**Kick-off: robot vacuum and mop**

A home brand that sells only online wants a robot that vacuums and mops hard floors and short rugs while its owner is out. Buyers choose from pictures and a table of figures. The brand pays for every unit that comes back broken or choked with hair.

**Volume and price:** 200,000 a year, to sell at about 160 dollars. Factory cost must stay under 60 dollars.

**Targets**
- Body at most 360 mm across and 80 mm high, to pass under sofas. Soft parts that yield may stand out.
- At most 3 kg.
- Holds at least 0.35 litre of dust and 120 ml of water.
- At least 1,800 Pa at the fan.
- Rated power 40 W, with 1.3 hours of hard-floor cleaning on a charge.
- Drives at 0.25 m/s or more.
- Sweeps to within 30 mm of a room's corner.
- Crosses 15 mm thresholds and doesn't drive off stairs.
- Survives a 0.8 m drop in its carton, on any face.
- Owners change wear parts and battery at home, with a crosshead screwdriver at most.
- Any lithium pack must be certified to UN 38.3, because we ship by parcel.

**Must fit:** the brand's charging dock. It has two sprung contacts, 89 mm apart, that reach under the front of the robot and give 19 V at 0.6 A. An infrared beacon marks its place.

**Surroundings:** homes at 5 to 40 °C, with dust, hair, grit and wet floors.

**Our means:** a toolroom, moulding presses up to 650 t, two-shot and insert moulding, circuit board assembly and final assembly. Suppliers nearby do die casting, sheet metal, extrusion, turning, wire and strip forming, sintering, forging, rubber, glass, textiles, foam, plating and painting. Motors, cells and sensors are bought from catalogues.

Please come back with a layout, the main sizes and an honest list of what still has to be tested.

**Design reasoning**

**What the floor asks**

I plan for 2.7 kg, or 26.5 N. I estimate 6 N on a front caster and 10 N on each drive wheel.

- **Drag:** at 0.2 of the weight, with a wet cloth, 5.3 N.
- **Threshold, front:** as the nose lifts, the tail touches down, the wheels lose load and the caster's grows to about 10 N. A skid sloping 0.8 in 1 then needs 10 N × tan(39° + 11°) = 12 N of push.
- **Threshold, wheels:** the edge stands 27 mm ahead of the axle of a 65 mm wheel, so 10 N × 27 mm = 0.27 N·m.
- **Energy:** four 18650 cells hold 14.4 V × 3.4 Ah = 49 Wh. Over 1.3 hours that allows 38 W.

**Decisions**

1. **A low disc without a turret.** A laser turret about 20 mm tall would bring this 72 mm body to 92 mm, and it costs money. Wheel encoders and obstacle sensors steer instead. The price is less orderly cleaning. At the rear the tank fills z = 2.7 to 17.7 mm and the bin 18 to 62.2. Deck and glass end at 71.5, and a front ridge at 72.3.

2. **Two side brushes and a suction mouth, no main roller.** A 40 mm roller with its drive would take the floor between the wheels, where the 71 mm blower hangs. It would also wind up hair. The brushes stand at x = ±102, y = −86, close to the corner's direction, and reach 73 mm. The room's corner is 98.5 mm from the brush's axis, so 25.5 mm stays unswept. Inward they reach x = 29, well inside the wings, which open to ±65 and lead to a 70 × 20 mm mouth. Deep carpet suffers.

3. **A short air path.** Dirt rises through a duct into the bin, then air goes up through the filter and forward to the blower. The narrowest place is the blower's own outlet, 13 × 18 = 234 mm², and the exhaust duct behind it keeps that section. The bought blower takes 22 W for 2,000 Pa. It hangs on three silicone grommets with 1 mm of room round its scroll. Foam closes the joints at blower and bin.

4. **Wheels on sprung arms.** With the caster on a 15 mm sill and the tail on the floor, the body rises 8 mm at the axle. Fixed wheels would hang in the air. These drop 52.4 × sin 24° = 21 mm. The spring pulls 13 N at 27.5 mm, which gives 13 × 27.5 / 52.4 = 7 N at the tyre, and about 4 N at full drop. The motor lies on the arm's pivot, so it turns but doesn't travel, and its six wires only twist. A motor on the axle would swing 21 mm down with the wheel, through an opening in the belly right beside the inlet.

5. **Brushed motors and moulded gears.** The cost aim rules out brushless wheel drives. Four stages give 63:1. One cluster gear serves eight places in wheel and brush drives.

| Axis | Needs | Has |
|---|---|---|
| Each wheel, running | 5.3 / 2 × 0.0325 = 0.09 N·m | 3 mN·m × 63 × 0.65 = 0.12 |
| Both wheels, caster on sill | 12 N | 0.4 / 0.0325 × 2 = 25 N at peak |
| Each wheel, on the edge | 0.27 N·m | 0.4 peak |
| Each brush | light sweeping | 1.2 mN·m × 31 × 0.73 = 0.027 N·m |

   The last gear pair sees 0.4 / 0.0105 = 38 N, or roughly 32 MPa at the tooth root, against a yield of about 65 for acetal and 45 for damp nylon; running gives 7. How long gears and motor brushes last needs an endurance run. The wheel's sintered bush carries about 16 N on 5 × 8 mm, or 0.4 MPa. The wheels' gear cases are glass-filled nylon, to hold the gear centres; the brushes' are acetal, in which the spindles run without bushes.

6. **A caster that is also a skid.** The roller trails 9 mm. The dome's keel rises to 17 mm, so a 15 mm edge meets its slope. The swivel is greased. A small roller at the tank's tail runs 0.4 mm clear of the floor and takes over when the nose lifts.

7. **A floating bumper.** It moves 3 mm back and 2 mm aside. Four pegs in V-shaped windows centre it, and two switches, each turned 25° to its flank, trip after 1.7 mm. Seven infrared sensors look through its window. Three more look down: the side ones stand 52 mm ahead of the axle, which gives just under 0.2 s at 0.28 m/s.

8. **Bin and tank slide out backwards, separately.** A bin lifted out of the top would need a lid through the glass. A combined bin and tank would carry water over rugs. The bin's latch bites 2 mm and travels 3.5. The tank hangs on two rails with 1 mm detents. A small air pump meters the water, so that it stops when the robot does.

9. **One bought pack, one main board.** The pack comes with its protection, must bring its papers, and unplugs under a door with two screws. Its rocker switch cuts every drive. The board lies over the front half with sockets along its edges. Wires run past the wheel wells at x = ±80, guided by combs. A loop in the button's cable lets the top be lifted off.

10. **Materials.** The hull is ABS with walls of about 2.5 mm, because polycarbonate costs more; that is kept for bin, windows and button. The bumper, which takes the knocks, is PC-ABS. The top is 3 mm toughened glass: it looks good in pictures and resists scratches, but weighs 479 g.

**Making**

- At 200,000 a year nearly every plastic piece is injection moulded. The chassis covers at most 809 cm², and at 0.3 t/cm² that is 243 t, well within our presses.
- Most moulded walls have 0.6° of draft, and many edges where mould halves shut on each other lean 4°.
- Side slides form the shell's skirts and louvres, the bin's ports and the bumper's ends.
- Tyres are moulded onto their hubs, and brush hubs round their bristles.
- Charging plates and bumper spring are stamped and bent from strip. Wheel shafts and caster stem are cold-headed.
- Foam, felt and cloth are die cut.
- Bought: motors, blower, pump, pack, switches, sensors, speaker, glass, filter, bushes, pins and screws.

**Assembly and service**

1. Build wheel modules, brush drives, caster, blower, bin and tank on the bench.
2. Fit charging plates, main switch, caster, speaker, pump and drop sensors to the chassis.
3. Lay the wheel modules in from below, screw on their covers, then fit the switches and hook the springs from above.
4. Fit brush drives, ducts, blower, bumper spring and boards, and plug in.
5. Slide in the bin, set the top on and drive eight screws from below.
6. Plug in the bumper's sensors, slide it on and screw up its strips.
7. Fit inlet, pack, door, brushes and tank.

Owners reach brushes, filter, cloth and pack from outside. A wheel module comes out downward, but its spring must first be unhooked with the top off, which is a workshop job.

**Check against the brief**

- **Size:** met, 325.5 mm across the bumper's lip and 72.3 mm high.
- **Mass:** planned at 2.7 kg against 3; the parts' masses have still to be added up.
- **Dust:** met as gross volume, about 0.4 litre: 0.30 below the level of the filter tray and the rest beside it. How much of that fills before the inlet clogs is to be tested.
- **Water:** met, 138 cm² × 10.5 mm = 145 ml, less ramp and baffles, about 136 ml.
- **Suction:** met at the blower by its rating, at full power. Losses in the ducts are to be measured.
- **Power:** met in normal running. Blower 22 W, logic 3, wheels about 5 and brushes about 3 make 33 W. The pump adds 1 W while it runs.
- **Run time:** not yet shown. The cells' rating gives, at full suction, 14.4 × 3.4 / 34 = 1.4 hours with the pump on. Cells of 2.6 Ah cost less and charge sooner, but hold 37 Wh and last 37 / 33 = 1.1 hours. Reaching 1.3 hours with them means throttling the blower to about 18 W on hard floors, where 2,000 × (18 / 22)^⅔ leaves 1,750 Pa, just under the suction target. The 1.3 hours take 34 × 1.3 = 44 of the 49 Wh, and cells give less than their rating at 34 / 14.4 = 2.4 A, so this is to be timed on a hard floor. If it falls short, the blower must run at 20 W, which leaves 1,880 Pa.
- **Speed:** met, 0.28 m/s: 5,250 of the motor's 6,000 rpm, / 63, on a 65 mm wheel.
- **Corners:** met, 25.5 mm with the bumper touching both walls.
- **Thresholds:** to be tested. Torque suffices, but while the tail is down the springs press the two tyres with 14 N at most, so on spring load alone 12 N of push needs a friction of about 0.9. Driving also presses the trailing arms down, by up to 12 × 32.5 / 52.4 = 7.4 N, and takes as much off caster and tail, so the need stays below 12 / 21.4 = 0.56, within a dry tyre's reach. The wheels on the edge have no other push and need 27 / (32.5 − 15) = 1.5, more than plain rubber gives, so their tread blocks must hook over it; if they slip there or in the wet, the tread must be softer and coarser. At a slant a brush hub can meet the edge before the caster does, so when the wheels stall there, the controller must back off and try other angles, as no sensor sees so low an edge.
- **Stairs:** to be tested going forward, not yet met in reverse. Nothing looks down behind, so the controller must limit reversing to short runs over floor just driven forward, by the encoders' count. It also backs off the dock, where an owner may have set it by hand, so the manual must tell owners to keep the dock well away from stairs. That doesn't close the hazard: a drop sensor behind each wheel, not in the model yet, must be added.
- **Carton drop:** to be tested. The glass is the risk, and the ridge guards only its front edge. The carton's cushions, still to be designed, must bear on the hull instead.
- **Owner's changes:** met for brushes, filter, cloth and pack; missed for the tyres, which need the workshop. Still to be worked out, and not in the model, are a spring that rides on the wheel's module, with no hook on the chassis and the same 7 N at the tyre, and a motor plug within reach from below. Then four cover screws would free the module, a dearer spare than a tyre.
- **UN 38.3:** to be confirmed with the pack's certificate.
- **Dock:** contacts met, plates 89 mm apart. Homing is to be tested. At 0.5 A a full charge takes 3.4 / 0.5, or about seven hours.
- **Surroundings:** to be tested, hair and wet floors above all. Charging stops above 45 °C in the pack, so in a 40 °C room it may have to cool first.
- **Volume:** met for moulding: half a year's hours leave 79 s a chassis, and 2.5 mm of ABS needs under a minute. Assembly has still to be timed.
- **Cost:** not costed. Brushed motors, shared gears, ABS and the missing turret serve it; the 3.4 Ah cells count against it. A priced parts list must show the 60 dollars before tools are ordered.

Other weak spots: the caster may stop swivelling if its grease dries out, and would then need an acetal bush round its stem; and the cloth can't lift off rugs, so the tank must come off for them. With the owner out, that misses homes with both: does the brand accept separate runs, with the rugs taken up for the wet one?

design.py (build123d, millimetres) builds the pieces and their assembly, and ends with product, the parts list, where each made piece names the folder of its shop programs. Its other words: bodies: what moves as one, the first standing still; joins: how the copies of a body hold; joints: a tree, each at 0 in the pose drawn; stops: copies that meet at the end of a range; couples: gears, screws, belts and cables; followers: pushed along until they touch; rolls: how it runs on the floor; springs: their two ends; cables: drawn only; order: each copy with the way it comes from, and how far; show: about six seconds of the product at work; along: threaded on before the wire is fixed; limbs: a latch, tab or flap that bends as part of its piece; yearly: how many are made in a year; spec: the ratings, loads, sizes and flows of such a product; drives: what moves each axis. Part 1 of 4:

FILE: design.py
import functools
import math

from build123d import *


# Robot vacuum and mop. The nose points to -y and +x is its left; bearings count from the nose toward +x.
# It is drawn standing on the floor, its wheel arms at their upper stops.
DRAFT = 0.6  # degrees, on every moulded wall
SHUT_DRAFT = 4  # degrees, on the edges of windows in which the mould's halves shut on each other
WALL, RIB = 2.5, 1.4  # chassis and top shell
COVE, SMALL_COVE = 1.2, 0.8  # radius in the inside corners of thick and of thin walls
GATE_ROOM = 0.5  # depth of the groove or pocket in a piece that faces the gate of another
GAP = 0.25  # round doors and covers
PILOT, CLEAR, BOSS = 1.75, 2.4, 4.4  # for the 2.2 thread-forming screws
BIG_PILOT, BIG_CLEAR = 2.3, 3.2  # for the 2.9 screws
PIN = 2  # steel pins of gears and rollers

# Hull
RIM = 160.5  # body radius
NOSE, TAIL_R = 146, 157.7  # chassis radius behind the bumper, and inside the bin's rear wall
BELLY = 10  # underside of the chassis floor
FLOOR = BELLY + WALL
FLAT, EDGE = 135, 20  # the belly is flat to this radius, then rises to this height at the rim
RAMP, RAMP_RISE = 107, 0.17  # between the brushes it starts to rise here
SEAM = 22  # chassis meets top shell
STEP, STEP_Y = 18, (66.5, 73.5)  # raised underside over the tank, and the slope up to it
JOINT_Y, JOINT_SLOPE = 0.6, 0.42  # slanted gap behind the bumper, at the rim
WING = 134.7  # bearing at which the bin's rear wall begins
FRONT_WALL, BAY_TOP = 45, 62.3  # heights of the chassis walls
BULKHEAD, BAY = (60, 62.6), 97.2  # front wall and half width of the bin bay
BAY_OPENING = ((91.5, 72.5), (95, 122))
TOWERS = ((53.6, -96.3), (87.5, -18.8), (145, 2.4), (114, 95))  # screw wells of the top shell
TOWER_TOP, WELL_D = 54.5, 6.8
RIB_TOP = 18
FLOOR_RIBS = (((-50, -96.3), (50, -96.3)), ((-84, -18.8), (-10, -18.8)), ((-10, -38), (-10, 24)), ((78, -21), (78, 61)), ((-78, -21), (-78, 61)),
              ((52, 24), (92, 24)), ((-52, 24), (-92, 24)))

# Top
DECK, GLASS, TOP = 66, 68.5, 71.5  # under the deck, under the glass, on the glass
GLASS_R, RIDGE_R, RIDGE = 143.2, 147.5, 72.3
SHOULDER, EAVES = 66.5, 62.6  # foot of the top chamfer; lower edge over the bin
SKIRT = ((157.8, 65), (158.3, SEAM))  # inside of the side walls
LOUVRE_Y, LOUVRE_H = (13, 104), 1.9
LOUVRES = (30, 33.7, 37.4, 52.6, 56.3, 60)
PANE_Z, PANE_T = (41, 49.4), 1.2  # gloss side window
BUTTON_Y, BUTTON_L, BUTTON_W = -82, 28, 17
BUTTON_SCREWS, BUTTON_BOARD_Z, CLICK, BUTTON_PLAY = 14.5, 62.3, 0.25, 0.4

# Bumper
BUMPER_IN, BUMPER_OUT, LIP_R = 159.3, 161.3, 163.5
BUMPER_FOOT, STRIP_Z, STRIP_IN = 21.8, 18, 149.5
STROKE, SWAY = 3, 2  # it floats: back by the stroke, and as it goes back, to either side
WINDOW_Z, WINDOW_ARC, WINDOW_R = (34.2, 56.3), 83.8, (160.3, 162.1)
BUMPER_TOP, LIP_ARC = (RIDGE_R + 3.8, 70.3), WINDOW_ARC + 0.8
STRIP_SCREWS, STRIP_SCREW_R = (8.3, 33.6, 56.2, 79.2), 158.3
LUGS, LUG_R, LUG_T, PEG_D = (21, 84), 151.6, 2, 2.8  # guide the bumper
LUG_BACK = 16  # a lug runs so far behind its peg: onto the whole top of the wall, and the rear one into the wall at the gap
BUMP_SWITCH, BUMP_SWITCH_Z, BUMP_TURN = (51.5, -128.8), 24.5, 25  # each switch faces its own flank
BUMP_SET = 4.5  # degrees by which the resting bumper holds a lever in: it trips after 1.7 of the stroke
EYES, EYE_SIZE, EYE_Z = (0, 26, -26, 52, -52, 76, -76), (16, 6.8, 6), 38  # bearings of the infrared obstacle sensors on the window
LEAF_T, LEAF_Z, LEAF_Y, LEAF_R = 0.4, (28.5, 34.5), -141.8, 1.6  # return spring
LEAF_ROOT, LEAF_ARM, LEAF_TIP, LEAF_ANGLES = 13, 43, 4.5, (10, 40)
LEAF_TAB, LEAF_SCREW = 10, (6, -135.5)
LEAF_SEAT = LEAF_Z[1] + LEAF_R

# Microswitch, 13 x 6, with a long lever
MICRO_PITCH, MICRO_T, MICRO_HINGE, MICRO_REACH, MICRO_LIFT, MICRO_LEAF = 6.5, 5.8, (-5.4, 5.3), 20, 12.5, 0.3
MICRO_PRESSED, MICRO_OVER, MICRO_SWING = 6.7, 1.3, 13  # height of the lever's tip when it trips; the overtravel that is used; its whole swing
MICRO_PEG, MICRO_PILOT = 1.9, 1.45  # a peg and a 1.8 screw hold each switch

# Underside fittings
CASTER_Y, SOCKET_R, SOCKET_TOP, TRAIL = -117.5, 23, 25, 9
DOME_R, SKID_RISE, ROLLER_D, ROLLER_W = 21.5, 0.8, 22, 20
STEM_D, DOME_NECK, THRUST, CASTER_BOSS = 5, 32, 33, 43  # the stem and heights along it
PLATE, PLATE_SIZE, PLATE_T, PLATE_TILT = (44.5, -116, 12.3), (21, 18), 0.5, 9.5  # charging plates, 89 apart for the dock
PLATE_LEG, PLATE_GRIP, PLATE_FOLD = 6, 4, 2.5
BLADE_W, BLADE_H, BLADE_GRIP = 2.8, 12, 6.5  # standard 2.8 x 0.5 quick-connect tab
NICHE, NICHE_TURN = (69.3, -118.2), 31
DROP_SENSORS = ((0, 146.8), (72.2, 150), (-72.2, 150))  # bearing, radius
DROP_SIZE, DROP_Z, DROP_EAR = (24, 7.5), (17, 26), 16.5
DOOR = ((-64, -11, 4), (30.3, -11, 4), (30.3, -93.2, 4), (-44.6, -93.2, 4), (-64, -80, 4))
DOOR_SCREWS, DOOR_TABS, DOOR_SEAT = ((-43.8, -86.5), (17.2, -86.5)), (-45, 2), 12.4
PACK, PACK_AT = (71, 38, 38), (-23.5, -59.8, 13)  # 4 x 18650 pack
LEAD_WELL, LEAD_ROOF = (10, 28, -79, -47), (29, 31)  # under the door, for the pack's lead and plug
PACK_SOCKET, PACK_SOCKET_SIZE = (21, -70), (7, 9)
MOUTH = (35.2, 29.6, 49.6)  # half width, front, rear
LIP_PATH = ((65.3, -8), (40, 26), (38.3, 50.7))
FRAME_EDGE = ((74, 0.3, 6), (52, 32.3, 12), (49, 63.8, 7))
FRAME_SCREWS = ((60.2, 9), (46, 32.2), (33, 58.3))
RAMP_SCREW, RAMP_X, RAMP_Y = (23.3, 18.7), 48.8, 13
INLET_FACE, INLET_BACK, LIP_LOW = 9, 12, 1
INLET_GATES = ((0, 62), (0, 17))  # on the backs of frame and ramp
ROCKER, ROCKER_Z = (-113.6, 53.3), 16.5
SPEAKER, SPEAKER_D, SPEAKER_Z = (120, 57), 28, 20.4
RAIL_X, RAIL_Y, RAIL_FOOT, RAIL_Z = (118, 120.2), (72, 100), (123, 77, 94), (12.5, 15.55)
DETENT_Y, DETENT_L, DETENT_BITE = 80, 14, 1

# Gearing, module and teeth
FINE, COARSE, SHIFT, BACKLASH = 0.5, 0.7, 0.3, 0.08
PINION, CLUSTER, THIRD, THIRD_PINION, OUTPUT, BRUSH_TEETH = 12, 34, 44, 14, 30, 46
FACE, STAIR = 2.8, 3.1  # width of a wheel; rise from one stage to the next
CLUSTER_H, PITCH = FACE + STAIR + 0.2, FINE * (PINION + CLUSTER) / 2
ARM_PINS = (PITCH, 2 * PITCH, 2 * PITCH + FINE * (PINION + THIRD) / 2)
ARM = ARM_PINS[2] + COARSE * (THIRD_PINION + OUTPUT) / 2
BRUSH_PINS = (FINE * (PINION + BRUSH_TEETH) / 2, FINE * (PINION + BRUSH_TEETH) / 2 + PITCH)
BRUSH_REACH = BRUSH_PINS[1] + PITCH
MOTOR_D, MOTOR_L, FLAT_MOTOR_L, MOTOR_SHAFT = 24.4, 30.8, 12.3, 8
WHEEL_FACE, BRUSH_FACE = (3, 17, 3.3), (2, 16, 2.5)  # thread, spacing and depth of the face holes: RK-370 and RF-300
PINION_Z, LEAD_IN = 2.4, 0.4

# Wheel modules. An arm's own x runs from pivot to axle and its z outboard from the motor's face.
WHEEL_R, WHEEL_Z, HUB_R, BLOCKS = 32.5, (-17, -1), 28.5, 40
AXLE_Y, ARM_X, DROP = 6, 112, 24  # the arm drops by this angle
PIVOT_Y = AXLE_Y - ARM
ARM_R, CASE_FLOOR, CASE_TOP, LID_TOP, SLEEVE = 14.5, 2.2, 17.5, 19.5, -29.5
CASE_SCREWS, CASE_BULGE = ((17.2, 12.4), (17.2, -12.4), (45.5, 12.4), (45.5, -12.4)), 5.4
FIRST_GEAR, SHAFT_D, BUSH_Z, BUSH_SHOULDER, HUB_SEAT = 2.6, 5, (-3, 5), -4, -8.5
KNURL_D, KNURL_FIT = 4.4, 0.06  # the shaft's seats are thin enough to pass the bush when knurled
ARM_PIN_Z, ARM_PIN_L, PIN_SLOT = 1, 18, 0.15
TRUNNION_D, TRUNNION_END, JOURNAL_R = 6, 22.7, 14
LEVER_W, LEVER_T, SPRING_Z, SPRING_POST_Y, SPRING_D = 7, 3.5, 60, 19, 6.5
SPRING_EYE, SPRING_EYE_D, SPRING_POST_D = 0.7, 2.2, 3
ROOF = WHEEL_R + CASE_SCREWS[0][1] + CASE_BULGE / 2  # the arm's upper stop
ROOF_TOP = ROOF + WALL
WELL_X, WELL_Y = (93.4, 113.2, 132.2, 134.4), (-61.9, -39.3, -33, 22.5, 40.5)
SPRING_X = ARM_X + LID_TOP - LEVER_T / 2
FINGER, FINGER_D, FINGER_END = (-1.5, 24.5), 3.5, 11  # on the spring lever; works the wheel switch in the last 3 degrees of the drop
FINGER_REACH = FINGER[0] * math.cos(math.radians(DROP)) + FINGER[1] * math.sin(math.radians(DROP)) + FINGER_D / 2
WHEEL_SWITCH, WHEEL_SWITCH_Z = (110.9, PIVOT_Y + FINGER_REACH + MICRO_PRESSED - MICRO_OVER), ROOF_TOP + 3
COVER = ((66.6, -69, 7), (124, -69, 6), (133, -61.8, 3), (135.6, -51, 0), (141.6, -34, 3), (141.6, -24.2, 2), (66.6, -24.2, 10))
COVER_SCREWS, COVER_SEAT, PAD_D, PAD_T = ((74.6, -63.6), (121, -64.5), (138, -30.5), (89.5, -28.5)), 15.5, 7, 1.6
COVER_GATE = (COVER[0][0], -48)
SADDLE_X, WEB_FOOT = (69, 82.2, 86), 24  # the web between motor and wheel ends at this height

# Side brushes. A drive's own x runs from the brush to its motor.
BRUSH, BRUSH_R, DISH_R, DISH_TOP = (102, -86), 72, 28.5, 18.5
BRUSH_ANGLES = (-5, -41)
BRUSH_TURN, BRUSH_Z = 33, (22.5, 24.5, 35, 37)  # case underside, floor, rim, lid
BRUSH_SCREW, SPINDLE_D, SQUARE, SPIGOT_D = (20.2, 9.6), 6, 4, 10
HUB_Z, SOCKET_END, TUFT_ROOT, TUFT_D, TUFT_TILT = (4, 13), 18, (9, 10.4), 4, 20  # straight, the tufts would end 12 below the floor
BRUSH_BOSS, BRUSH_PIN_Z, BRUSH_PIN_L = 14.5, 22.1, 14

# Air path
FAN, SCROLL, SCROLL_R, SCROLL_Z, EYE_D = (27, -5), (30, -6.5), 35.5, (26, 47), 32
FAN_LUGS = ((43, -5, 0), (41.5, 137, 182), (41.5, 215, 260))  # radius and angle about the scroll, and the turn of the ribs under each; the first stands beside the outlet
FAN_SEAT, OUTLET_TURN, OUTLET_L = 31, 70, 36
FAN_ROOM = 1  # round the scroll, so that it touches the chassis only through its rubber mounts
DUCT_WALL, EXHAUST_W, EXHAUST_Y, EXHAUST_END = 1.7, 16.4, 51.5, 142
OUTLET_GAP, OUTLET_GASKET_T = 1.3, 2  # foam between the blower and its duct
DIRT_PORT, AIR_PORT = (35, 23.2, 38.2), (48, 50.2, 58.8)  # half width, sill, lintel
INLET_EAR, FAN_DUCT_EAR, EXHAUST_EARS = (43, 44), (56, 55.5), ((61, 38), (137, 64.5))
FAN_RIB_L = 20  # on the fan duct, over the blower's eye
INLET_EAR_Z, GASKET_T, GASKET_X = DIRT_PORT[1] - DUCT_WALL, 4, 53
DUCT_GASKET_T, INLET_DUCT_END, FAN_DUCT_END = 2, BULKHEAD[0] - 1.15, BULKHEAD[0] - 0.9  # the ducts' ends squeeze the gasket by a third
PUMP, PUMP_D, PUMP_Z, PUMP_TOP = (-106.8, 84), 12, 21.7, 34
PORT_HOLE, PORT_BITE, PORT_ROOM = 6, 0.5, 0.8  # the tank presses the bell of the port in, and it spreads into a chamfer
HALL = (-PUMP[0], PUMP[1])

# Boards
BOARD_Z, BOARD_T = TOWER_TOP, 1.6
BOARD = ((68, -30, 3), (68, -118, 3), (36, -138.5, 3), (-36, -138.5, 3), (-68, -118, 3), (-68, -25, 3), (-7, -25, 3), (-2, -30, 3))
BOARD_SCREWS, TOWER_HOLE = ((-30, -33.3), (58, -52), (20, -101), (-20, -101)), 7.4
FRONT_BOARD, FRONT_BOARD_Y, FRONT_BOARD_Z = (60, 15.3), -136, 39
DOCK_EYE, HOOD, HOOD_H, HOOD_WALL = 19, (-5.8, 8.3, 5.5), 12, 1.3  # a receiver's place, and its hood about it: inboard, outboard, half height
HOOD_SCREW, HOOD_PEG = (-7.5, 0), (7.6, 0)
COMB_Y, COMB_TEETH, COMB_Z = TOWERS[1][1], ((70.8, 73.3), (77.6, 78.8)), (56.2, 62.5)  # guides the wires past each wheel
BUTTON_BOARD, BUTTON_BOARD_T = (-19, 19, -12, 23), 1.2
PLUG_Z = BOARD_Z + BOARD_T + 2.3
SOCKETS = {  # on the main board: the middle of the mouth, and the angle from +x at which it faces
    "battery": (67, -82, 0), "main switch": (-40, -26, 90), "fan": (-16, -26, 90), "left wheel": (55, -31, 90), "right wheel": (-55, -26, 90),  # their pins clear the battery bay
    "speaker": (67, -62, 0), "tank sensor": (67, -70.5, 0), "pump": (-67, -62, 180),
    "left wheel switch": (67, -92.5, 0), "right wheel switch": (-67, -92.5, 180), "left drop": (67, -101.5, 0), "right drop": (-67, -101.5, 180),
    "left brush": (67, -110.5, 0), "right brush": (-67, -110.5, 180), "left bump": (54, -125.8, -57), "right bump": (-54, -125.8, 237),
    "dock": (44, -132.2, -57), "nose drop": (-7, -137.5, 270), "sensors": (3, -137.5, 270), "left eyes": (21, -137.5, 270), "right eyes": (-21, -137.5, 270), "button": (0, -47, 270),
}

# Dust bin
BIN_R, BIN_X, BIN_Y, BIN_TOP, BIN_WALL = 160.2, 96.8, 64.7, 60.2, 2
BIN_SEAM, LID_Z, RIM_SEAL_T = 48, 48.7, 1  # the two shells, and the foam between them
LID_HINGE, KNUCKLE_R, KNUCKLE_X, HINGE_PIN, HINGE_STEP = (64.6, 48.35), 2, (79, 84, 89), 1.5, 2.4
GRIP, GRIP_TOP, GATE_MARK, GATE_D = ((31, 135), (41, 163)), 26, (0, 98), 7  # finger recess; ring round the gate
WELL_W, WELL_FRONT, LATCH_Y, LATCH_TRAVEL, LATCH_Z = 20, 138, 148.6, 3.5, 42
GUIDE_X, GUIDE_Y = 17.4, 152  # two rails behind the latch, as high as it is
CATCH_Y, NOSE_H, NOSE_FINS = 143.4, 2.4, (-7, 0, 7)
LAND_X, LAND_W, LAND_LEAN = 12, 6, 0.3  # two lands on the lid lean out toward the top of the latch
SEAL_T, SEAL_GAP = 1.5, 1  # foam round the filter tray, free and squeezed
TRAY_X, TRAY_Y, TRAY_Z, TRAY_WALL = 52.8, (BIN_Y + BIN_WALL + SEAL_GAP, WELL_FRONT - 3), 41.5, 1.5
HOOKS, HOOK_W, HOOK_X, HOOK_Z = (80, 127), 8, (TRAY_X + 0.3, TRAY_X + 1.8), 43.5  # hold the tray in the lid
FILTER_Z, FILTER_H = TRAY_Z + TRAY_WALL + SEAL_GAP, 6
FLAP_T, FLAP_STUDS = 0.8, ((-28, 41), (0, 41), (28, 41))
TAB_Y, TAB_W, TAB_X, TAB_FOOT, BARB_Z = 107, 14, (91.8, 93.4), 29, 33  # the lid's catches
SCOOP_X, SCOOP_Y, SCOOP_Z = TAB_X[0] - 0.3, (TAB_Y - 10, TAB_Y + 10), 23  # room for a fingertip under each

# Water tank and cloth
TANK_Y, TANK_Z, TANK_WALL, TANK_FLOOR = 74, (2.7, 15.7, 17.7), 2, 5.2  # its sole presses 0.3 into the cloth
FOLD_Y, FOLD_ANGLE, HEM_Y = 81.5, 40, 75  # the cloth's front hem is turned up a ramp, and fixed there
WATER_X, DRY = 110, (27, 134)  # the water chamber ends here
OUTLETS, FELT_D, FILLER, FILLER_D = ((25, 90), (70, 90)), 8, (58, 108), 12
FELT_T, VALVE_D, VALVE_FLANGE, VALVE_Z = 1.5, 3, (4, 0.7), TANK_Z[2] - 0.8
TAIL, TAIL_D, TAIL_W, TAIL_PAD = (153.3, 4.4), 8, 5, 1.5  # rear roller
CLOTH_X, CLOTH_R, CLOTH_T, HEM, NOTCH = 128.5, 159, 3, 5, ((22.5, 135.3), (27.5, 158))
TAPES, TAPE_SIZE, HEM_TAPE, TAPE_T = ((0, 112), (78, 112), (-78, 112)), (44, 14), (240, 6), 0.5  # hook and loop


# ---- outlines and features ----

def rect(x0, x1, y0, y1, r=0):
    with BuildSketch() as outline:
        with Locations(((x0 + x1) / 2, (y0 + y1) / 2)):
            RectangleRounded(abs(x1 - x0), abs(y1 - y0), r) if r else Rectangle(abs(x1 - x0), abs(y1 - y0))
    return outline.sketch


def patch(centre, length, width, r=0):
    return rect(centre[0] - length / 2, centre[0] + length / 2, centre[1] - width / 2, centre[1] + width / 2, r)


def discs(d, *centres):
    with BuildSketch() as outline:
        with Locations(*[c[:2] for c in centres or [(0, 0)]]):
            Circle(d / 2)
    return outline.sketch


def ring(inner, outer, *centres):
    return discs(2 * outer, *centres) - discs(2 * inner, *centres)


def slot(a, b, width):
    with BuildSketch() as outline:
        SlotCenterPoint(((a[0] + b[0]) / 2, (a[1] + b[1]) / 2), b, width)
    return outline.sketch


def shape(*corners):
    """A polygon; a third number rounds that corner."""
    face = Face(Wire.make_polygon([c[:2] for c in corners]))
    for x, y, r in (c for c in corners if len(c) > 2 and c[2]):
        face = face.fillet_2d(r, [face.vertices().sort_by_distance((x, y, 0))[0]])
    with BuildSketch() as outline:
        add(face)
    return outline.sketch


def even(*corners):
    """A polygon from the corners of its +x half."""
    return shape(*corners, *[(-c[0], *c[1:]) for c in reversed(corners)])


def both(half):
    with BuildSketch() as outline:
        add(half)
        mirror(about=Plane.YZ)
    return outline.sketch


def grown(plain, by):
    with BuildSketch() as outline:
        add(plain)
        if by:
            offset(amount=by)
    return outline.sketch


def rounded(plain, r, where=lambda v: True):
    with BuildSketch() as outline:
        add(plain)
        fillet(outline.vertices().filter_by(where), r)
    return outline.sketch


def pairs(*points):
    return [(side * p[0], *p[1:]) for p in points for side in (1, -1)]


def polar(r, angle, centre=(0, 0)):
    return centre[0] + r * math.cos(math.radians(angle)), centre[1] + r * math.sin(math.radians(angle))


def bearing(r, angle):
    return polar(r, angle - 90)


def sector(start, end):
    return shape((0, 0), *[bearing(2 * RIM, start + (end - start) * k / 4) for k in range(5)])


def beside(path, by):
    """The same polyline, so far to its right."""
    ways = [(Vector(b[:2]) - Vector(a[:2])).normalized() for a, b in zip(path, path[1:])]
    normals = [Vector(w.Y, -w.X) for w in (ways[0], *ways, ways[-1])]
    return [tuple(Vector(p[:2]) + (m + n) * (by / (1 + m.dot(n))))[:2] for p, m, n in zip(path, normals, normals[1:])]


def band(path, width):
    """A strip along a polyline; a third number is the middle radius of that bend, negative to the right."""
    sides = [[(*q, abs(p[2] + by) if len(p) > 2 else 0) for p, q in zip(path, beside(path, by))] for by in (width / 2, -width / 2)]
    return shape(*sides[0], *reversed(sides[1]))


def prism(outline, z0, z1, draft=DRAFT, plane=Plane.XY):
    """The outline at z0, drawn to z1 and narrowing on the way."""
    solids = []
    for face in outline.faces():
        solid = Solid.extrude(face.moved(Pos(0, 0, z0)), (0, 0, z1 - z0))
        if draft:
            walls = [f for f in solid.faces() if abs(f.normal_at().Z) < 0.5]
            solid = solid.draft(walls, Plane((0, 0, z0), z_dir=(0, 0, z1 - z0)), draft)
        solids.append(solid.moved(plane.location))
    return Part(solids)


def eased(body, r, mouth):
    """The body with its sharp outside edges rounded, but for those at the height of its mouth: a housing, or the room inside one."""
    solids = []
    for solid in body.solids():
        sides = {}
        for face in solid.faces():
            for edge in face.edges():
                sides.setdefault(edge, []).append(face.normal_at(edge @ 0.5))
        sharp = [edge for edge, n in sides.items() if n[0].get_angle(n[-1]) > 50 and not solid.is_inside(edge @ 0.5 + (n[0] - n[-1]) * 0.02)]
        solids.append(solid.fillet(r, [edge for edge in sharp if abs((edge @ 0.5).Z - mouth) > 0.01]))
    return Part(solids)


def cupped(outline, z0, z1, r, draft=DRAFT):
    return eased(prism(outline, z0, z1, draft), r, z0)


def coved(body, floor):
    """The body with a radius round its foot, where it rises from a floor at that height."""
    slab = prism(discs(4 * RIM), floor - 1, floor, 0)
    whole = body + slab
    foot = [edge for wire in whole.faces().filter_by(Plane.XY).filter_by_position(Axis.Z, floor - 0.1, floor + 0.1).sort_by(SortBy.AREA)[-1].inner_wires() for edge in wire.edges()]
    return whole.fillet(COVE, foot) - slab + body


def turned(profile, at=(0, 0), start=0, end=360):
    """A profile in (radius, height), revolved between two bearings."""
    return Solid.revolve(profile.face().moved(Plane.XZ.location), end - start, Axis.Z).moved(Location((*at[:2], 0), (0, 0, start - 90)))


def pad(outline, z0, z1, draft=DRAFT, plane=Plane.XY):
    add(prism(outline, z0, z1, draft, plane))


def pocket(outline, z0, z1, draft=DRAFT, plane=Plane.XY):
    add(prism(outline, z0, z1, draft, plane), mode=Mode.SUBTRACT)


def posts(centres, z0, z1, d=BOSS):
    """Round posts that measure d at their free end z1."""
    return prism(discs(d, *centres), z1, z0, -DRAFT)


def holes(centres, z0, z1, d=PILOT):
    return prism(discs(d, *centres), z0, z1, 0)


def pilots(centres, mouth, floor, d=PILOT):
    """Cored holes for thread-forming screws."""
    return prism(discs(d, *centres), mouth, floor)


def lead_ins(centres, mouth, way, d, depth=LEAD_IN):
    """Chamfers on holes that run from their mouth up (1) or down (-1)."""
    return prism(discs(d + 2 * depth, *centres), mouth, mouth + way * (depth + 0.1), 45)


def cut(*tools):
    add(list(tools), mode=Mode.SUBTRACT)


def twins(left):
    return [left, left.mirror(Plane.YZ)]


# ---- chassis ----

BRUSH_BEARING = math.degrees(math.atan2(BRUSH[0], -BRUSH[1]))
OUTLET = polar(OUTLET_L, OUTLET_TURN, polar(SCROLL_R - EXHAUST_W / 2, OUTLET_TURN - 90, SCROLL))
FAN_POSTS = [polar(r, angle, SCROLL) for r, angle, _ in FAN_LUGS]
BRUSH_POSTS = [polar(side * BRUSH_SCREW[1], BRUSH_TURN + 90, polar(-BRUSH_SCREW[0], BRUSH_TURN, BRUSH)) for side in (1, -1)]
INLET_SCREWS = [*pairs(*FRAME_SCREWS), (0, FRAME_SCREWS[2][1])]
DROP_PLACES = [Location((*bearing(r, angle), 0), (0, 0, angle + 180 * (angle > 0))) for angle, r in DROP_SENSORS]
DROP_POSTS = [tuple((place * Pos(DROP_EAR, 0)).position)[:2] for place in DROP_PLACES]
LUG_PEGS = [bearing(LUG_R, angle) for angle in LUGS]
STRIP_HOLES = [bearing(STRIP_SCREW_R, angle) for angle in STRIP_SCREWS]
MICRO_SEATS = ((BUMP_SWITCH, BUMP_TURN, BUMP_SWITCH_Z), (WHEEL_SWITCH, 0, WHEEL_SWITCH_Z))
BLADE_Y = PLATE_SIZE[1] / 2 + 1.5 * PLATE_T


def behind(shift=0):
    """All that lies behind the slanted gap."""
    return even(*[(x, JOINT_Y + shift + JOINT_SLOPE * (x - RIM)) for x in (125, 260)], (260, 260))


@functools.cache
def underside(lift=0):
    """The air under the belly, with its surface raised square to itself by lift."""
    rise, dish, step = (EDGE - BELLY) / (RIM - FLAT), 0.65, (STEP - BELLY) / (STEP_Y[1] - STEP_Y[0])
    line = lambda slope, run: BELLY + slope * run + lift * math.hypot(1, slope)
    knee = lambda slope: lift * math.tan(math.atan(slope) / 2)
    with BuildPart() as air:
        add(turned(shape((0, 0), (175, 0), (175, line(rise, 175 - FLAT)), (FLAT - knee(rise), BELLY + lift), (0, BELLY + lift))))
        add(turned(shape((RAMP - 10, 1), (160, 1), (160, line(RAMP_RISE, 160 - RAMP)), (RAMP - 10, line(RAMP_RISE, -10))), start=-BRUSH_BEARING, end=BRUSH_BEARING))
        crown = DISH_R - (DISH_TOP - BELLY) / dish + knee(dish)
        add([turned(shape((0, 2), (DISH_R + 5, 2), (DISH_R + 5, line(dish, -5)), (crown, DISH_TOP + lift, 14 + lift), (0, DISH_TOP + lift)), at) for at in pairs(BRUSH)])
        pad(shape((STEP_Y[0] - 5, 3), (180, 3), (180, STEP + lift), (STEP_Y[1] - knee(step), STEP + lift), (STEP_Y[0] - 5, line(step, -5))), -180, 180, 0, Plane.YZ)
    return air.part


def bulges(by=0):
    """Where the front of the chassis swells round brushes and drop sensors."""
    nose, side = DROP_SENSORS[0][1] + 5.4, DROP_SENSORS[1][1] + 5.4
    with BuildSketch() as outline:
        add(discs(34 + 2 * by, *pairs(BRUSH)))
        add(rect(-20 - by, 20 + by, -nose - by, -130, 4 + by))
        add(both(Rot(0, 0, DROP_SENSORS[1][0]) * rect(-22 - by, 13.7 + by, -side - by, -130, 4 + by)))
        Circle(side + 0.4 + by, mode=Mode.INTERSECT)  # leaves the bumper's strips a neck of 3
    return outline.sketch


def hull_plan(inset=0):
    return (discs(2 * (RIM - 2 * inset)) & behind(inset)) + discs(2 * (NOSE - inset)) + bulges(-inset)


def inlet_plan():
    return even((RAMP_X, RAMP_Y), beside(LIP_PATH, -1)[0], *FRAME_EDGE)


def tunnel(r, grow=0):
    """Side view of a round-topped well about the arm's pivot."""
    flare = WHEEL_R * math.tan(math.radians(DRAFT))
    walls = shape(*[(PIVOT_Y + s * (r + grow + f), z) for s, f, z in ((1, 0, WHEEL_R), (1, flare, 0), (-1, flare, 0), (-1, 0, WHEEL_R))])
    return discs(2 * (r + grow), (PIVOT_Y, WHEEL_R)) + walls


def motor_way():
    """Through the floor and the end of the well, for the motor and its encoder; its sides and its inboard end lean."""
    r, slope = MOTOR_D / 2 + 0.6, math.tan(math.radians(SHUT_DRAFT))
    y, z = polar(r, SHUT_DRAFT, (0, WHEEL_R))
    with BuildSketch() as side:
        with BuildLine():
            Polyline((y, z), (y + slope * (z - BELLY), BELLY), (-y - slope * (z - BELLY), BELLY), (-y, z))
            ThreePointArc((-y, z), (0, WHEEL_R + r), (y, z))
        make_face()
    ends = shape((SADDLE_X[0], BELLY), (SADDLE_X[1] + 0.6, BELLY), (SADDLE_X[1] + 0.6, TOP), (SADDLE_X[0] + slope * (TOP - BELLY), TOP))
    return prism(Pos(PIVOT_Y, 0) * side.sketch, 0, RIM, 0, Plane.YZ) & prism(ends, -RIM, RIM, 0, Plane.XZ)


def tunnel_run(r, x0, x1, grow=0):
    """A length of that well, with draft on its ends."""
    return prism(tunnel(r, grow), x0 - 1, x1 + 1, 0, Plane.YZ) & prism(rect(x0, x1, -RIM, RIM), WHEEL_R + r + grow + 0.1, 0, -DRAFT)


def wheel_well(grow=0):
    """The room of the left wheel module; grown by a wall, its housing."""
    r = WHEEL_R + 1.3 + 0.8 * grow
    arch = discs(2 * r, (AXLE_Y, WHEEL_R)) & rect(-90, 90, WHEEL_R, 90)
    arch += shape((AXLE_Y - r, WHEEL_R), (WELL_Y[2] - grow, BELLY - 1), (WELL_Y[4] + grow, BELLY - 1), (AXLE_Y + r, WHEEL_R))
    arch = rounded(arch, 20, lambda v: abs(v.Y - WHEEL_R) < 0.01)
    dome = prism(rect(WELL_X[0] - grow, WELL_X[1] + grow, -60, 60), BELLY, TOP) & prism(arch, 80, 120, 0, Plane.YZ)
    arm = rect(ARM_X - 1 - grow, WELL_X[3] + grow, WELL_Y[1] - grow, WELL_Y[3] + grow, 1.5 + grow)
    arm += rect(ARM_X - 1 - grow, WELL_X[2] + grow, WELL_Y[0] - grow, 0, 1.5 + grow)
    with BuildPart() as well:
        for room in (eased(dome, COVE + 0.7 * grow, BELLY), cupped(arm, BELLY, ROOF + grow, SMALL_COVE + grow / 2)):
            add(coved(room, FLOOR) if grow else room)
        add(tunnel_run(ARM_R + 0.8, SADDLE_X[2] - grow, ARM_X, grow))
        add(tunnel_run(JOURNAL_R, SADDLE_X[1] + 0.1 - grow, SADDLE_X[2] + 1, grow))
        add(tunnel_run(TRUNNION_D / 2 + 0.12, WELL_X[2] - 1, ARM_X + TRUNNION_END + 0.25 + 0.8 * grow, grow))
    return well.part


def plate_place(side):
    return Location((side * PLATE[0], *PLATE[1:]), (-PLATE_TILT, 0, 0))


def pack_bay(grow=0):
    return patch(PACK_AT, PACK[0] + 2.2 + 2 * grow, PACK[1] + 2.2 + 2 * grow, 2 + grow)


def micro_holes(centre, turn, *sides):
    """Holes of the left and the right switch: 1 is the outboard one, for the peg; -1 the inboard one, for the screw."""
    return pairs(*[polar(side * MICRO_PITCH / 2, turn, centre) for side in sides])


def detent(play=0):
    """The tooth of the tank's left finger, or with play its notch in the rail: it goes in at 30 degrees and lets go at 55."""
    root, tip = RAIL_X[0] - 0.2, RAIL_X[0] + DETENT_BITE + play
    run = lambda angle: (tip - root) / math.tan(math.radians(angle))
    return (root, DETENT_Y + 0.3 + run(55)), (tip, DETENT_Y + 0.3), (tip, DETENT_Y - 0.2), (root, DETENT_Y - 0.2 - run(30))


def rail_plan():
    """The left rail: it thins toward the tank, which so finds it and comes off it without wedging."""
    (x0, x1), (y0, y1) = RAIL_X, RAIL_Y
    return shape((x0, y0), (x1, y0), (x1, y1), (x1 - 0.9, y1), (x0 + 0.6, y1 - 5), (x0, DETENT_Y + 4))


def peg_window(x, y):
    """A V that centres the bumper at rest, and lets a knock on the flank push it aside and back."""
    return Pos(x, y) * grown(shape((0, 0), (SWAY + 0.2, SWAY + 0.2), (0, STROKE + 0.5), (-SWAY - 0.2, SWAY + 0.2)), PEG_D / 2)


def niches(grow=0):
    return both(Location(NICHE, NICHE_TURN) * patch((0, 0), 15 + 2 * grow, 10 + 2 * grow, 1 + grow))


def bulkhead_ports():
    return [prism(rect(-w, w, z0, z1, 2), -BULKHEAD[0] + 0.2, -BULKHEAD[1], 0, Plane.XZ) for w, z0, z1 in (DIRT_PORT, AIR_PORT)]


def floor_openings():
    """Ways for the wheel motors, the pack's socket and the door's tongues; the mouth; the sill of the bin bay; room for the covers' gates; windows over the rails' feet."""
    return [*twins(motor_way()),
            prism(grown(patch(PACK_SOCKET, *PACK_SOCKET_SIZE), 0.1), *LEAD_ROOF, 0),
            *[prism(patch((x, DOOR[0][1] - 1.8), 11, 9.6), INLET_BACK, INLET_BACK + WALL + 0.5, 0) for x in DOOR_TABS],
            prism(rect(-MOUTH[0], *MOUTH), INLET_BACK - 0.5, INLET_BACK + WALL, 0),
            prism(rect(-BAY_OPENING[0][0], BAY_OPENING[0][0], BULKHEAD[1] + 1, 80), STEP - 0.3, SEAM, 0),
            *twins(prism(patch(COVER_GATE, 1.4, 6), BELLY + 1, SEAM, -SHUT_DRAFT)),
            *twins(prism(rect(RAIL_X[0], RAIL_FOOT[0] + 0.15, RAIL_FOOT[1] - 0.15, RAIL_FOOT[2] + 0.15), RAIL_Z[1], SEAM, -SHUT_DRAFT)
                   & prism(rect(RAIL_X[1], RIM, 0, RIM), BELLY, TOP, 0))]

def make_chassis():
    caster, pack_top, horn = (0, CASTER_Y), PACK_AT[2] + PACK[2] + 0.1, STEP + WALL
    with BuildPart() as chassis:
        # tub
        pad(hull_plan(), SEAM, BELLY)
        cut(prism(hull_plan(WALL), SEAM, BELLY) - underside(WALL))
        add(prism((grown(both(shape(*COVER)), 2) + niches(2)) & hull_plan(1), BELLY, SEAM + 2, 0) & underside(2 * WALL))
        # walls: behind the bumper, along the gap, inside the skirts, round the bin bay
        front = (discs(2 * NOSE) + discs(34, *pairs(BRUSH))) - (discs(2 * (NOSE - WALL)) + discs(34 - 2 * WALL, *pairs(BRUSH)))
        pad(front & both(sector(27, 61)), SEAM, FRONT_WALL)
        pad((behind() - behind(WALL)) & ring(NOSE - WALL, SKIRT[0][0] - 0.2), SEAM, BAY_TOP)
        pad(ring(RIM - 2 * WALL, SKIRT[1][0] - 0.2) & sector(92, WING - 1) + sector(-WING + 1, -92), SEAM, SEAM + 2.5, 0)
        bay = rect(-BAY - 2.6, BAY + 2.6, BULKHEAD[0], RIM) + (ring(155, RIM) & sector(WING - 2, 362 - WING))
        bay = (bay - rect(-BAY, BAY, BULKHEAD[1], RIM + 1)) & discs(2 * TAIL_R - 0.2)
        pad(bay, BELLY, BAY_TOP)
        straight = prism(bay & rect(-BAY - 2.6, BAY + 2.6, 0, 116), BELLY, SEAM + 1)
        add([coved(straight, FLOOR), coved(straight, horn) & prism(both(rect(BAY + 1, RIM, STEP_Y[1], RIM)), STEP, SEAM, 0),
             coved(straight, INLET_BACK + WALL) & prism(grown(inlet_plan(), 2) & rect(-BAY, BAY, 0, BULKHEAD[0] + 1), FLOOR, SEAM, 0)])
        # housings of wheels, battery, caster, switch and sensors
        add(twins(wheel_well(WALL)))
        pad(grown(shape(*DOOR), 2.4) + grown(inlet_plan(), 2.4), BELLY, INLET_BACK + WALL, 0)
        add(coved(cupped(pack_bay(WALL), BELLY, pack_top + 2, COVE + 2), INLET_BACK + WALL))
        pocket(discs(2 * (SCROLL_R + FAN_ROOM), SCROLL), SCROLL_Z[0] - FAN_ROOM, TOP, -DRAFT)
        add(coved(cupped(grown(rect(*LEAD_WELL, 2), WALL), BELLY, LEAD_ROOF[1], COVE + 2), INLET_BACK + WALL))
        add([coved(cupped(discs(2 * (SOCKET_R + WALL), caster), BELLY, SOCKET_TOP + WALL, COVE + WALL), FLOOR),
             coved(prism(discs(15, caster), SOCKET_TOP, THRUST + WALL), SOCKET_TOP + WALL), coved(posts([caster], THRUST, CASTER_BOSS, 2 * STEM_D), THRUST + WALL)])
        add(coved(cupped(patch(ROCKER, 34, 25.4, 4), BELLY, ROCKER_Z + 2, COVE + 1), FLOOR))
        add([place * prism(patch((0, 0), DROP_SIZE[0] + 3, DROP_SIZE[1] + 3, 2.5), BELLY, DROP_Z[1]) for place in DROP_PLACES])
        add([prism(ring(SPEAKER_D / 2 - 1.8, SPEAKER_D / 2 + 1.6, SPEAKER), BELLY, SPEAKER_Z + 2), prism(discs(PUMP_D + 3.8, PUMP), STEP, PUMP_TOP)])
        pad(discs(SPIGOT_D + 4.4, *pairs(BRUSH)), BELLY, BRUSH_Z[0])
        # screw towers and posts
        with BuildSketch(mode=Mode.PRIVATE) as fan_seats:
            with Locations(*[Location(post, turn) for post, (_, _, turn) in zip(FAN_POSTS, FAN_LUGS)]):
                Circle(3.5)
                Rectangle(10, 1.5)
                Rectangle(1.5, 10)
        add([coved(posts(pairs(tower), BELLY, TOWER_TOP, WELL_D + 2.9), horn if tower[1] > STEP_Y[1] else FLOOR) for tower in TOWERS])
        add([posts(pairs(*COVER_SCREWS), BELLY, COVER_SEAT + PAD_T + 1.8, PAD_D + 3.4), posts(DOOR_SCREWS, BELLY, DOOR_SEAT + PAD_T + 1.8, PAD_D + 3.4)])
        add([posts(pairs(*COVER_SCREWS), COVER_SEAT, 25.8), posts(DOOR_SCREWS, BELLY, 22.7), posts(INLET_SCREWS + pairs(RAMP_SCREW), BELLY, 19.5),
             posts(DROP_POSTS, BELLY, DROP_Z[1])])
        add([posts(pairs(*BRUSH_POSTS), BELLY, BRUSH_Z[0]), posts(pairs(LEAF_SCREW), SOCKET_TOP, LEAF_SEAT), coved(posts(BOARD_SCREWS, BELLY, BOARD_Z), FLOOR),
             prism(fan_seats.sketch, FAN_SEAT, BELLY, -DRAFT), coved(posts(pairs(INLET_EAR), BELLY, INLET_EAR_Z), INLET_BACK + WALL),
             coved(posts(pairs(FAN_DUCT_EAR), BELLY, AIR_PORT[1] - DUCT_WALL), FLOOR), coved(posts(EXHAUST_EARS, BELLY, SCROLL_Z[0]), FLOOR)])
        add([*[posts(micro_holes(centre, turn, 1, -1), BELLY, z, 3.8) for centre, turn, z in MICRO_SEATS],
             prism(both(patch((FRONT_BOARD[0] / 2, FRONT_BOARD_Y - BOARD_T / 2), 3.8, 5.4)), BELLY, FRONT_BOARD_Z + 9)])
        add([holes(micro_holes(centre, turn, 1), z, z + 3, MICRO_PEG) for centre, turn, z in MICRO_SEATS])
        # webs that tie posts to the wall beside them, floor ribs, spring posts and bumper lugs
        web = lambda post, length, angle, width: band([post, polar(length, angle, post)], width)
        pad(both(web(TOWERS[1], 4.4, 0, 9) + (web(TOWERS[2], 9, -67, 9) & behind(1.2))), TOWER_TOP - 0.5, BELLY, -DRAFT)
        add([prism(web(BOARD_SCREWS[0], 5, -90, 3.8), pack_top + 1, BELLY, -DRAFT),
             prism(both(web(FAN_DUCT_EAR, 5.4, 90, 3.8)), AIR_PORT[1] - 2.5, BELLY, -DRAFT), prism(web(PUMP, 11, 123, 8), PUMP_TOP - 0.5, STEP, -DRAFT)])
        pad(both(rect(BAY + 1, BAY + 7, 114.5, 130)) & discs(2 * TAIL_R - 2.5), STEP, BAY_TOP - 0.5)
        add([prism(band(line, RIB), BELLY, RIB_TOP) for line in FLOOR_RIBS])
        comb = lambda x0, x1, t: both(rect(x0, x1, COMB_Y - t / 2, COMB_Y + t / 2))
        pad(comb(COMB_TEETH[0][0] - 0.2, TOWERS[1][0] - WELL_D / 2 - 0.8, 1.8), COMB_Z[0], BELLY, -DRAFT)
        add([prism(comb(*tooth, 1.6), *COMB_Z) for tooth in COMB_TEETH])
        pad(both(rect(SPRING_X - 1.9, SPRING_X + 1.9, SPRING_POST_Y - 1.8, WELL_Y[3] + 1.6)), ROOF + 0.5, SPRING_Z - 0.5)
        pad(discs(SPRING_POST_D, *pairs((SPRING_X, SPRING_POST_Y))), SPRING_Z - 0.5, DECK - 0.4)
        for (x, y), travel in zip(LUG_PEGS, (STROKE, SWAY + 0.3)):
            pad(both(rect(x - 14, x + 6, y - 5, y + LUG_BACK) & ring(NOSE - WALL, BUMPER_IN - travel)) - behind(WALL / 4), SEAM, SEAM + LUG_T, 0)
        # belly
        cut(underside())
        cut(*twins(wheel_well()), cupped(pack_bay(), BELLY, pack_top, SMALL_COVE), cupped(rect(*LEAD_WELL, 2), BELLY, LEAD_ROOF[0], COVE))
        cut(prism(grown(both(shape(*COVER)), GAP), BELLY - 1, SEAM + 2, 0) & underside(WALL + 0.15), prism(niches(), BELLY, SEAM, 0) & underside(WALL))
        lever_stop = PIVOT_Y + LEVER_W / 2 / math.cos(math.radians(DROP)) + (ROOF_TOP - WHEEL_R) * math.tan(math.radians(DROP))
        lever_front = PIVOT_Y - LEVER_W / 2 - 0.6
        pocket(both(rect(SPRING_X - 2.3, SPRING_X + 2.1, lever_front, lever_stop) + rect(ARM_X + FINGER_END - 0.5, SPRING_X, lever_front, PIVOT_Y + 1)),
               ROOF - 1.5, ROOF_TOP, 0)
        cut(prism(grown(shape(*DOOR), GAP) + grown(inlet_plan(), GAP), BELLY, INLET_BACK, 0), holes(DOOR_SCREWS, BELLY, DOOR_SEAT + PAD_T, PAD_D + 0.4),
            holes(pairs(*COVER_SCREWS), BELLY - 1, COVER_SEAT + PAD_T, PAD_D + 0.4))
        pocket(discs(3, *INLET_GATES), INLET_BACK, INLET_BACK + GATE_ROOM + 0.1)
        # where a pad's seat or the wheel's arch would leave a skin beside the next well, they open into it
        cut(*[prism(both(web(COVER_SCREWS[k], 5, angle, 6)), BELLY, COVER_SEAT + PAD_T, 0) for k, angle in ((0, 90), (2, 180), (3, 0))])
        pocket(both(rect(WELL_X[0] + 0.3, ARM_X, WELL_Y[2], WELL_Y[2] + 4)), BELLY, WEB_FOOT)
        cut(cupped(discs(2 * SOCKET_R, caster), BELLY, SOCKET_TOP, COVE), prism(discs(10.4, caster), SOCKET_TOP, THRUST), holes([caster], THRUST, CASTER_BOSS, STEM_D + 0.2))
        cut(cupped(patch(ROCKER, 30, 21.4, 2), BELLY, ROCKER_Z, COVE, 5), prism(patch(ROCKER, 19.3, 13), ROCKER_Z, ROCKER_Z + 2, 0))  # standard 19.2 x 13 rocker cut-out
        cut(*[place * prism(patch((0, 0), *DROP_SIZE, 1.5), DROP_Z[1], BELLY) for place in DROP_PLACES])
        sound = [SPEAKER, *[polar(5, 60 * k, SPEAKER) for k in range(6)], *[polar(9.8, 30 * k + 15, SPEAKER) for k in range(12)]]
        cut(holes(sound, BELLY, SPEAKER_Z, 1.5), holes([SPEAKER], SPEAKER_Z, SPEAKER_Z + 2.5, SPEAKER_D + 0.3), holes([PUMP], STEP, horn, PORT_HOLE))
        cut(lead_ins([PUMP], STEP, 1, PORT_HOLE, PORT_ROOM))
        pocket(discs(PUMP_D + 0.4, PUMP), PUMP_TOP, horn)
        pad(discs(SPIGOT_D + 4.2, *pairs(BRUSH)), DISH_TOP + 0.5, BRUSH_BOSS)
        pocket(discs(SPIGOT_D + 0.25, *pairs(BRUSH)), BRUSH_Z[0], BELLY)
        # charging plates: an island in a shallow recess, slotted for the tabs
        cut(prism(both(patch(PLATE, 30.5, 24, 5)), BELLY - 1, SEAM, 0) & underside(0.8))
        for side in (1, -1):
            place = plate_place(side)
            add(prism(patch((side * PLATE[0], PLATE[1]), PLATE_SIZE[0] + 1.6, PLATE_SIZE[1], 2), BELLY, SEAM) & place * prism(patch((0, 0), 40, 40), 0, PLATE_GRIP, 0))
        inner, outer = [patch((PLATE[0] + side * (PLATE_SIZE[0] / 2 + 0.9), PLATE[1] + 0.3), 1.2, PLATE_LEG + 1.2) for side in (-1, 1)]
        pocket(both(inner + outer + patch((PLATE[0], PLATE[1] + BLADE_Y), BLADE_W + 1.2, 2.4)), BELLY, SEAM - 2)
        # bin bay and its two ports
        cut(prism(even(*BAY_OPENING, (BAY_OPENING[1][0], 170)), BELLY, SEAM + 1, -DRAFT), prism(rect(-BAY, BAY, BULKHEAD[1] + 1, 170), horn, SEAM + 1, 0))
        pocket(ring(TAIL_R, 170) & sector(WING, 360 - WING), BELLY, SEAM + 1, 0)
        cut(*bulkhead_ports())
        # tank rails: each foot lies under a window in the floor, and a notch takes the tank's detent
        pad(both(rail_plan() - shape(*detent(0.2))), STEP + 0.5, RAIL_Z[0])
        x, y0, y1 = RAIL_FOOT
        foot = prism(shape((RAIL_X[1] - 0.5, y0), (x, y0), (x, y1 - 3), (x - 1.5, y1), (RAIL_X[1] - 0.5, y1)), RAIL_Z[1], RAIL_Z[0])
        add(twins(foot - prism(shape((y1 - 4.5, RAIL_Z[1] + 0.2), (y1 + 0.5, RAIL_Z[1] - 2), (y1 + 0.5, STEP)), 0, RIM, 0, Plane.YZ)))
        cut(*floor_openings())
        # screw wells, pilots and slots
        cut(prism(discs(WELL_D, *pairs(*TOWERS)), BELLY - 1, TOWER_TOP - 2), holes(pairs(*TOWERS), TOWER_TOP - 2, TOWER_TOP, BIG_CLEAR))
        cut(pilots(pairs(*COVER_SCREWS), COVER_SEAT + PAD_T, 24.3), pilots(DOOR_SCREWS, DOOR_SEAT + PAD_T, 21.2),
            pilots(INLET_SCREWS + pairs(RAMP_SCREW), INLET_BACK, 18), pilots(DROP_POSTS, DROP_Z[1], 18.9),
            pilots(pairs(*BRUSH_POSTS), BRUSH_Z[0], 17.2), pilots(pairs(LEAF_SCREW), LEAF_SEAT, SOCKET_TOP + 2), pilots(BOARD_SCREWS, BOARD_Z, BOARD_Z - 10),
            pilots(FAN_POSTS, FAN_SEAT, FLOOR + 1, BIG_PILOT), *[pilots(micro_holes(centre, turn, -1), z, z - 4.8, MICRO_PILOT) for centre, turn, z in MICRO_SEATS],
            pilots(pairs(INLET_EAR), INLET_EAR_Z, FLOOR), pilots(pairs(FAN_DUCT_EAR), AIR_PORT[1] - DUCT_WALL, 38), pilots(EXHAUST_EARS, SCROLL_Z[0], 18.6))
        cut(*[prism(both(peg_window(x, y)), SEAM, SEAM + LUG_T, 0) for x, y in LUG_PEGS],
            prism(patch((0, FRONT_BOARD_Y - BOARD_T / 2), FRONT_BOARD[0] + 0.3, BOARD_T + 0.15), FRONT_BOARD_Z, BOARD_Z, -DRAFT))
    return chassis.part


def screw_pads(centres, seat, z0=BELLY):
    return prism(discs(PAD_D, *centres), z0, seat + PAD_T)


def counterbores(centres, seat, z0=BELLY):
    return prism(discs(4.9, *centres), z0 - 1, seat), holes(centres, seat, seat + 5, CLEAR)


def make_battery_door():
    with BuildPart() as door:
        pad(shape(*DOOR), BELLY, INLET_BACK, 0)
        add(screw_pads(DOOR_SCREWS, DOOR_SEAT, INLET_BACK))
        for x in DOOR_TABS:  # tongues hook over the belly
            pad(patch((x, DOOR[0][1] - 0.7), 10, 5.4), INLET_BACK, INLET_BACK + 1.5, 0)
        pocket(rect(DOOR[0][0] + 2.7, DOOR[1][0] - 3.6, -68.8, DOOR[0][1] - 2.8, 1.5), BELLY, BELLY + 0.3, 0)  # seat of the rating label
        cut(*counterbores(DOOR_SCREWS, DOOR_SEAT))
    return door.part


def make_wheel_cover_left():
    with BuildPart() as cover:
        pad(shape(*COVER) - rect(WELL_X[0], WELL_X[3], WELL_Y[2], 0) - rect(ARM_X - 0.5, WELL_X[3], WELL_Y[1], 0, 1.5), BELLY, SEAM, 0)
        add(underside(WALL), mode=Mode.INTERSECT)
        add(screw_pads(COVER_SCREWS, COVER_SEAT))
        # lower halves of the arm's two bearings
        add(prism(rect(SADDLE_X[1] + 0.4, SADDLE_X[2] - 0.4, PIVOT_Y - 12, PIVOT_Y + 12), BELLY, WHEEL_R - 5)
            - prism(discs(2 * JOURNAL_R, (PIVOT_Y, WHEEL_R)), 0, ARM_X, 0, Plane.YZ))
        add(prism(patch((WELL_X[2] + 1.3, PIVOT_Y), 2.7, TRUNNION_D + 0.3), BELLY, WHEEL_R - 1.6)
            - prism(discs(TRUNNION_D + 0.24, (PIVOT_Y, WHEEL_R)), ARM_X, RIM, 0, Plane.YZ))
        cut(underside())
        cut(*counterbores(COVER_SCREWS, COVER_SEAT), prism(discs(4.5, (129.2, -53.8)), BELLY, BELLY + 3))
    return cover.part


def make_wheel_cover_right():
    with BuildPart() as cover:
        add(make_wheel_cover_left().mirror(Plane.YZ))
    return cover.part


def lip_line(by):
    """The inlet lip's line from the left wing tip to the right one, moved outward."""
    return beside([*LIP_PATH, *[(-x, y) for x, y in reversed(LIP_PATH)]], by)


def countersinks(centres):
    profile = shape((0, INLET_FACE - 1), (2.2, INLET_FACE - 1), (2.2, INLET_FACE), (CLEAR / 2, INLET_FACE + 1), (CLEAR / 2, INLET_BACK), (0, INLET_BACK))
    return [turned(profile, at) for at in centres]


def make_inlet_frame():
    with BuildPart() as frame:
        pad(even(*reversed(lip_line(1)[:3]), *FRAME_EDGE), INLET_FACE, INLET_BACK, 0)
        pocket(shape(*lip_line(3.3), *reversed(lip_line(-1))) & rect(-60, 60, 0, 60), INLET_BACK - 1, INLET_BACK, 0)  # clamps the lip's foot
        cut(*countersinks(INLET_SCREWS))
    return frame.part


def make_inlet_ramp():
    with BuildPart() as ramp:
        pad(shape(*lip_line(-1.1)) & rect(-RIM, RIM, RAMP_Y, MOUTH[1]), INLET_FACE, INLET_BACK, 0)
        pad(shape((MOUTH[1] - 6, INLET_FACE), (MOUTH[1] - 1.2, INLET_FACE - 1.8), (MOUTH[1], INLET_FACE - 1.8), (MOUTH[1], INLET_FACE)), -MOUTH[0], MOUTH[0], 0, Plane.YZ)
        pocket(shape((MOUTH[1], INLET_BACK), (MOUTH[1] - 0.1, INLET_FACE - 2), (MOUTH[1] + 1, INLET_FACE - 2)), -RAMP_X, RAMP_X, 0, Plane.YZ)
        cut(*countersinks(pairs(RAMP_SCREW)))
    return ramp.part


def make_inlet_lip():
    tip = LIP_PATH[0][1]
    with BuildPart() as lip:
        pad(shape(*lip_line(0.9), *reversed(lip_line(-0.9))), INLET_BACK, LIP_LOW, 1)
        pocket(shape((tip - 2, LIP_LOW - 1), (tip - 2, INLET_FACE - 1), (tip + 12, LIP_LOW + 1), (MOUTH[1], LIP_LOW), (MOUTH[1], LIP_LOW - 1)), -RIM, RIM, 0, Plane.YZ)  # the wings run out at their tips
        pad(shape(*lip_line(3.1), *reversed(lip_line(0))) & rect(-59, 59, 1, 60), INLET_BACK - 1, INLET_BACK, 0)  # foot
    return lip.part


def plate_section(folded):
    x, t = PLATE_SIZE[0] / 2 + 1.5 * PLATE_T, PLATE_T
    top = PLATE_GRIP + t / 2
    end = [(x - PLATE_FOLD, top), (x, top, -1.5 * t)] if folded else [(x, top + PLATE_FOLD - 1.5 * t * (2 - math.pi / 2))]
    half = [*end, (x, -t / 2, -1.5 * t)]
    return band([*half, *[(-p[0], *p[1:]) for p in reversed(half)]], t)


def make_charging_plate(folded=True):
    with BuildPart() as plate:
        with BuildSketch():
            RectangleRounded(*PLATE_SIZE, 2)
        extrude(amount=-PLATE_T)
        pad(plate_section(folded), -PLATE_LEG / 2, PLATE_LEG / 2, 0, Plane.XZ)  # tabs, folded over inside
        pad(band([(0, -PLATE_T / 2), (BLADE_Y, -PLATE_T / 2, 1.5 * PLATE_T), (BLADE_Y, BLADE_H)], PLATE_T), -BLADE_W / 2, BLADE_W / 2, 0, Plane.YZ)
    return plate.part


def make_drop_window():
    with BuildPart() as cup:
        pad(patch((0, 0), DROP_SIZE[0] - 0.2, DROP_SIZE[1] - 0.2, 1.4), DROP_Z[1], DROP_Z[0])
        pad(patch((0, 0), DROP_SIZE[0] + 2.6, DROP_SIZE[1], 1.4) + slot((0, 0), (DROP_EAR, 0), 5.4), DROP_Z[1], DROP_Z[1] + 1.4, 0)  # flange and ear
        cut(cupped(patch((0, 0), DROP_SIZE[0] - 2.8, DROP_SIZE[1] - 2.6, 0.7), DROP_Z[1] + 1.4, DROP_Z[0] + 1.4, 0.55))
        cut(holes([(DROP_EAR, 0)], DROP_Z[1], DROP_Z[1] + 2, CLEAR), prism(patch((0, 0), 1, DROP_SIZE[1]), DROP_Z[0], DROP_Z[0] + 0.3, 0))
    return cup.part


# ---- top ----

def button_plan(grow=0):
    return slot((0, BUTTON_Y - (BUTTON_L - BUTTON_W) / 2), (0, BUTTON_Y + (BUTTON_L - BUTTON_W) / 2), BUTTON_W + 2 * grow)


def arch_windows():
    return both(rect(WELL_X[0] - WALL - 0.2, WELL_X[1] + WALL + 0.2, AXLE_Y - 14, AXLE_Y + 14, 2))


def side_pane(grow=0, out=0):
    """The left gloss window, or with play its seat."""
    radius = lambda z: RIM - 0.5 * (z - SEAM) / (SHOULDER - SEAM)
    z0, z1 = PANE_Z[0] - grow, PANE_Z[1] + grow
    strip = turned(shape((radius(z0) - PANE_T, z0), (radius(z0) + out, z0), (radius(z1) + out, z1), (radius(z1) - PANE_T, z1)), start=80, end=150)
    return strip & prism(rect(LOUVRE_Y[0] - grow, LOUVRE_Y[1] + grow, z0 - 1, z1 + 1), 100, 170, 0, Plane.YZ)


def shell_openings():
    """Where the bumper lies, and where the bin does."""
    return prism(ring(RIDGE_R - 0.5, 250) - behind(), SEAM, RIDGE, -DRAFT), prism(sector(WING, 360 - WING), SEAM, EAVES)
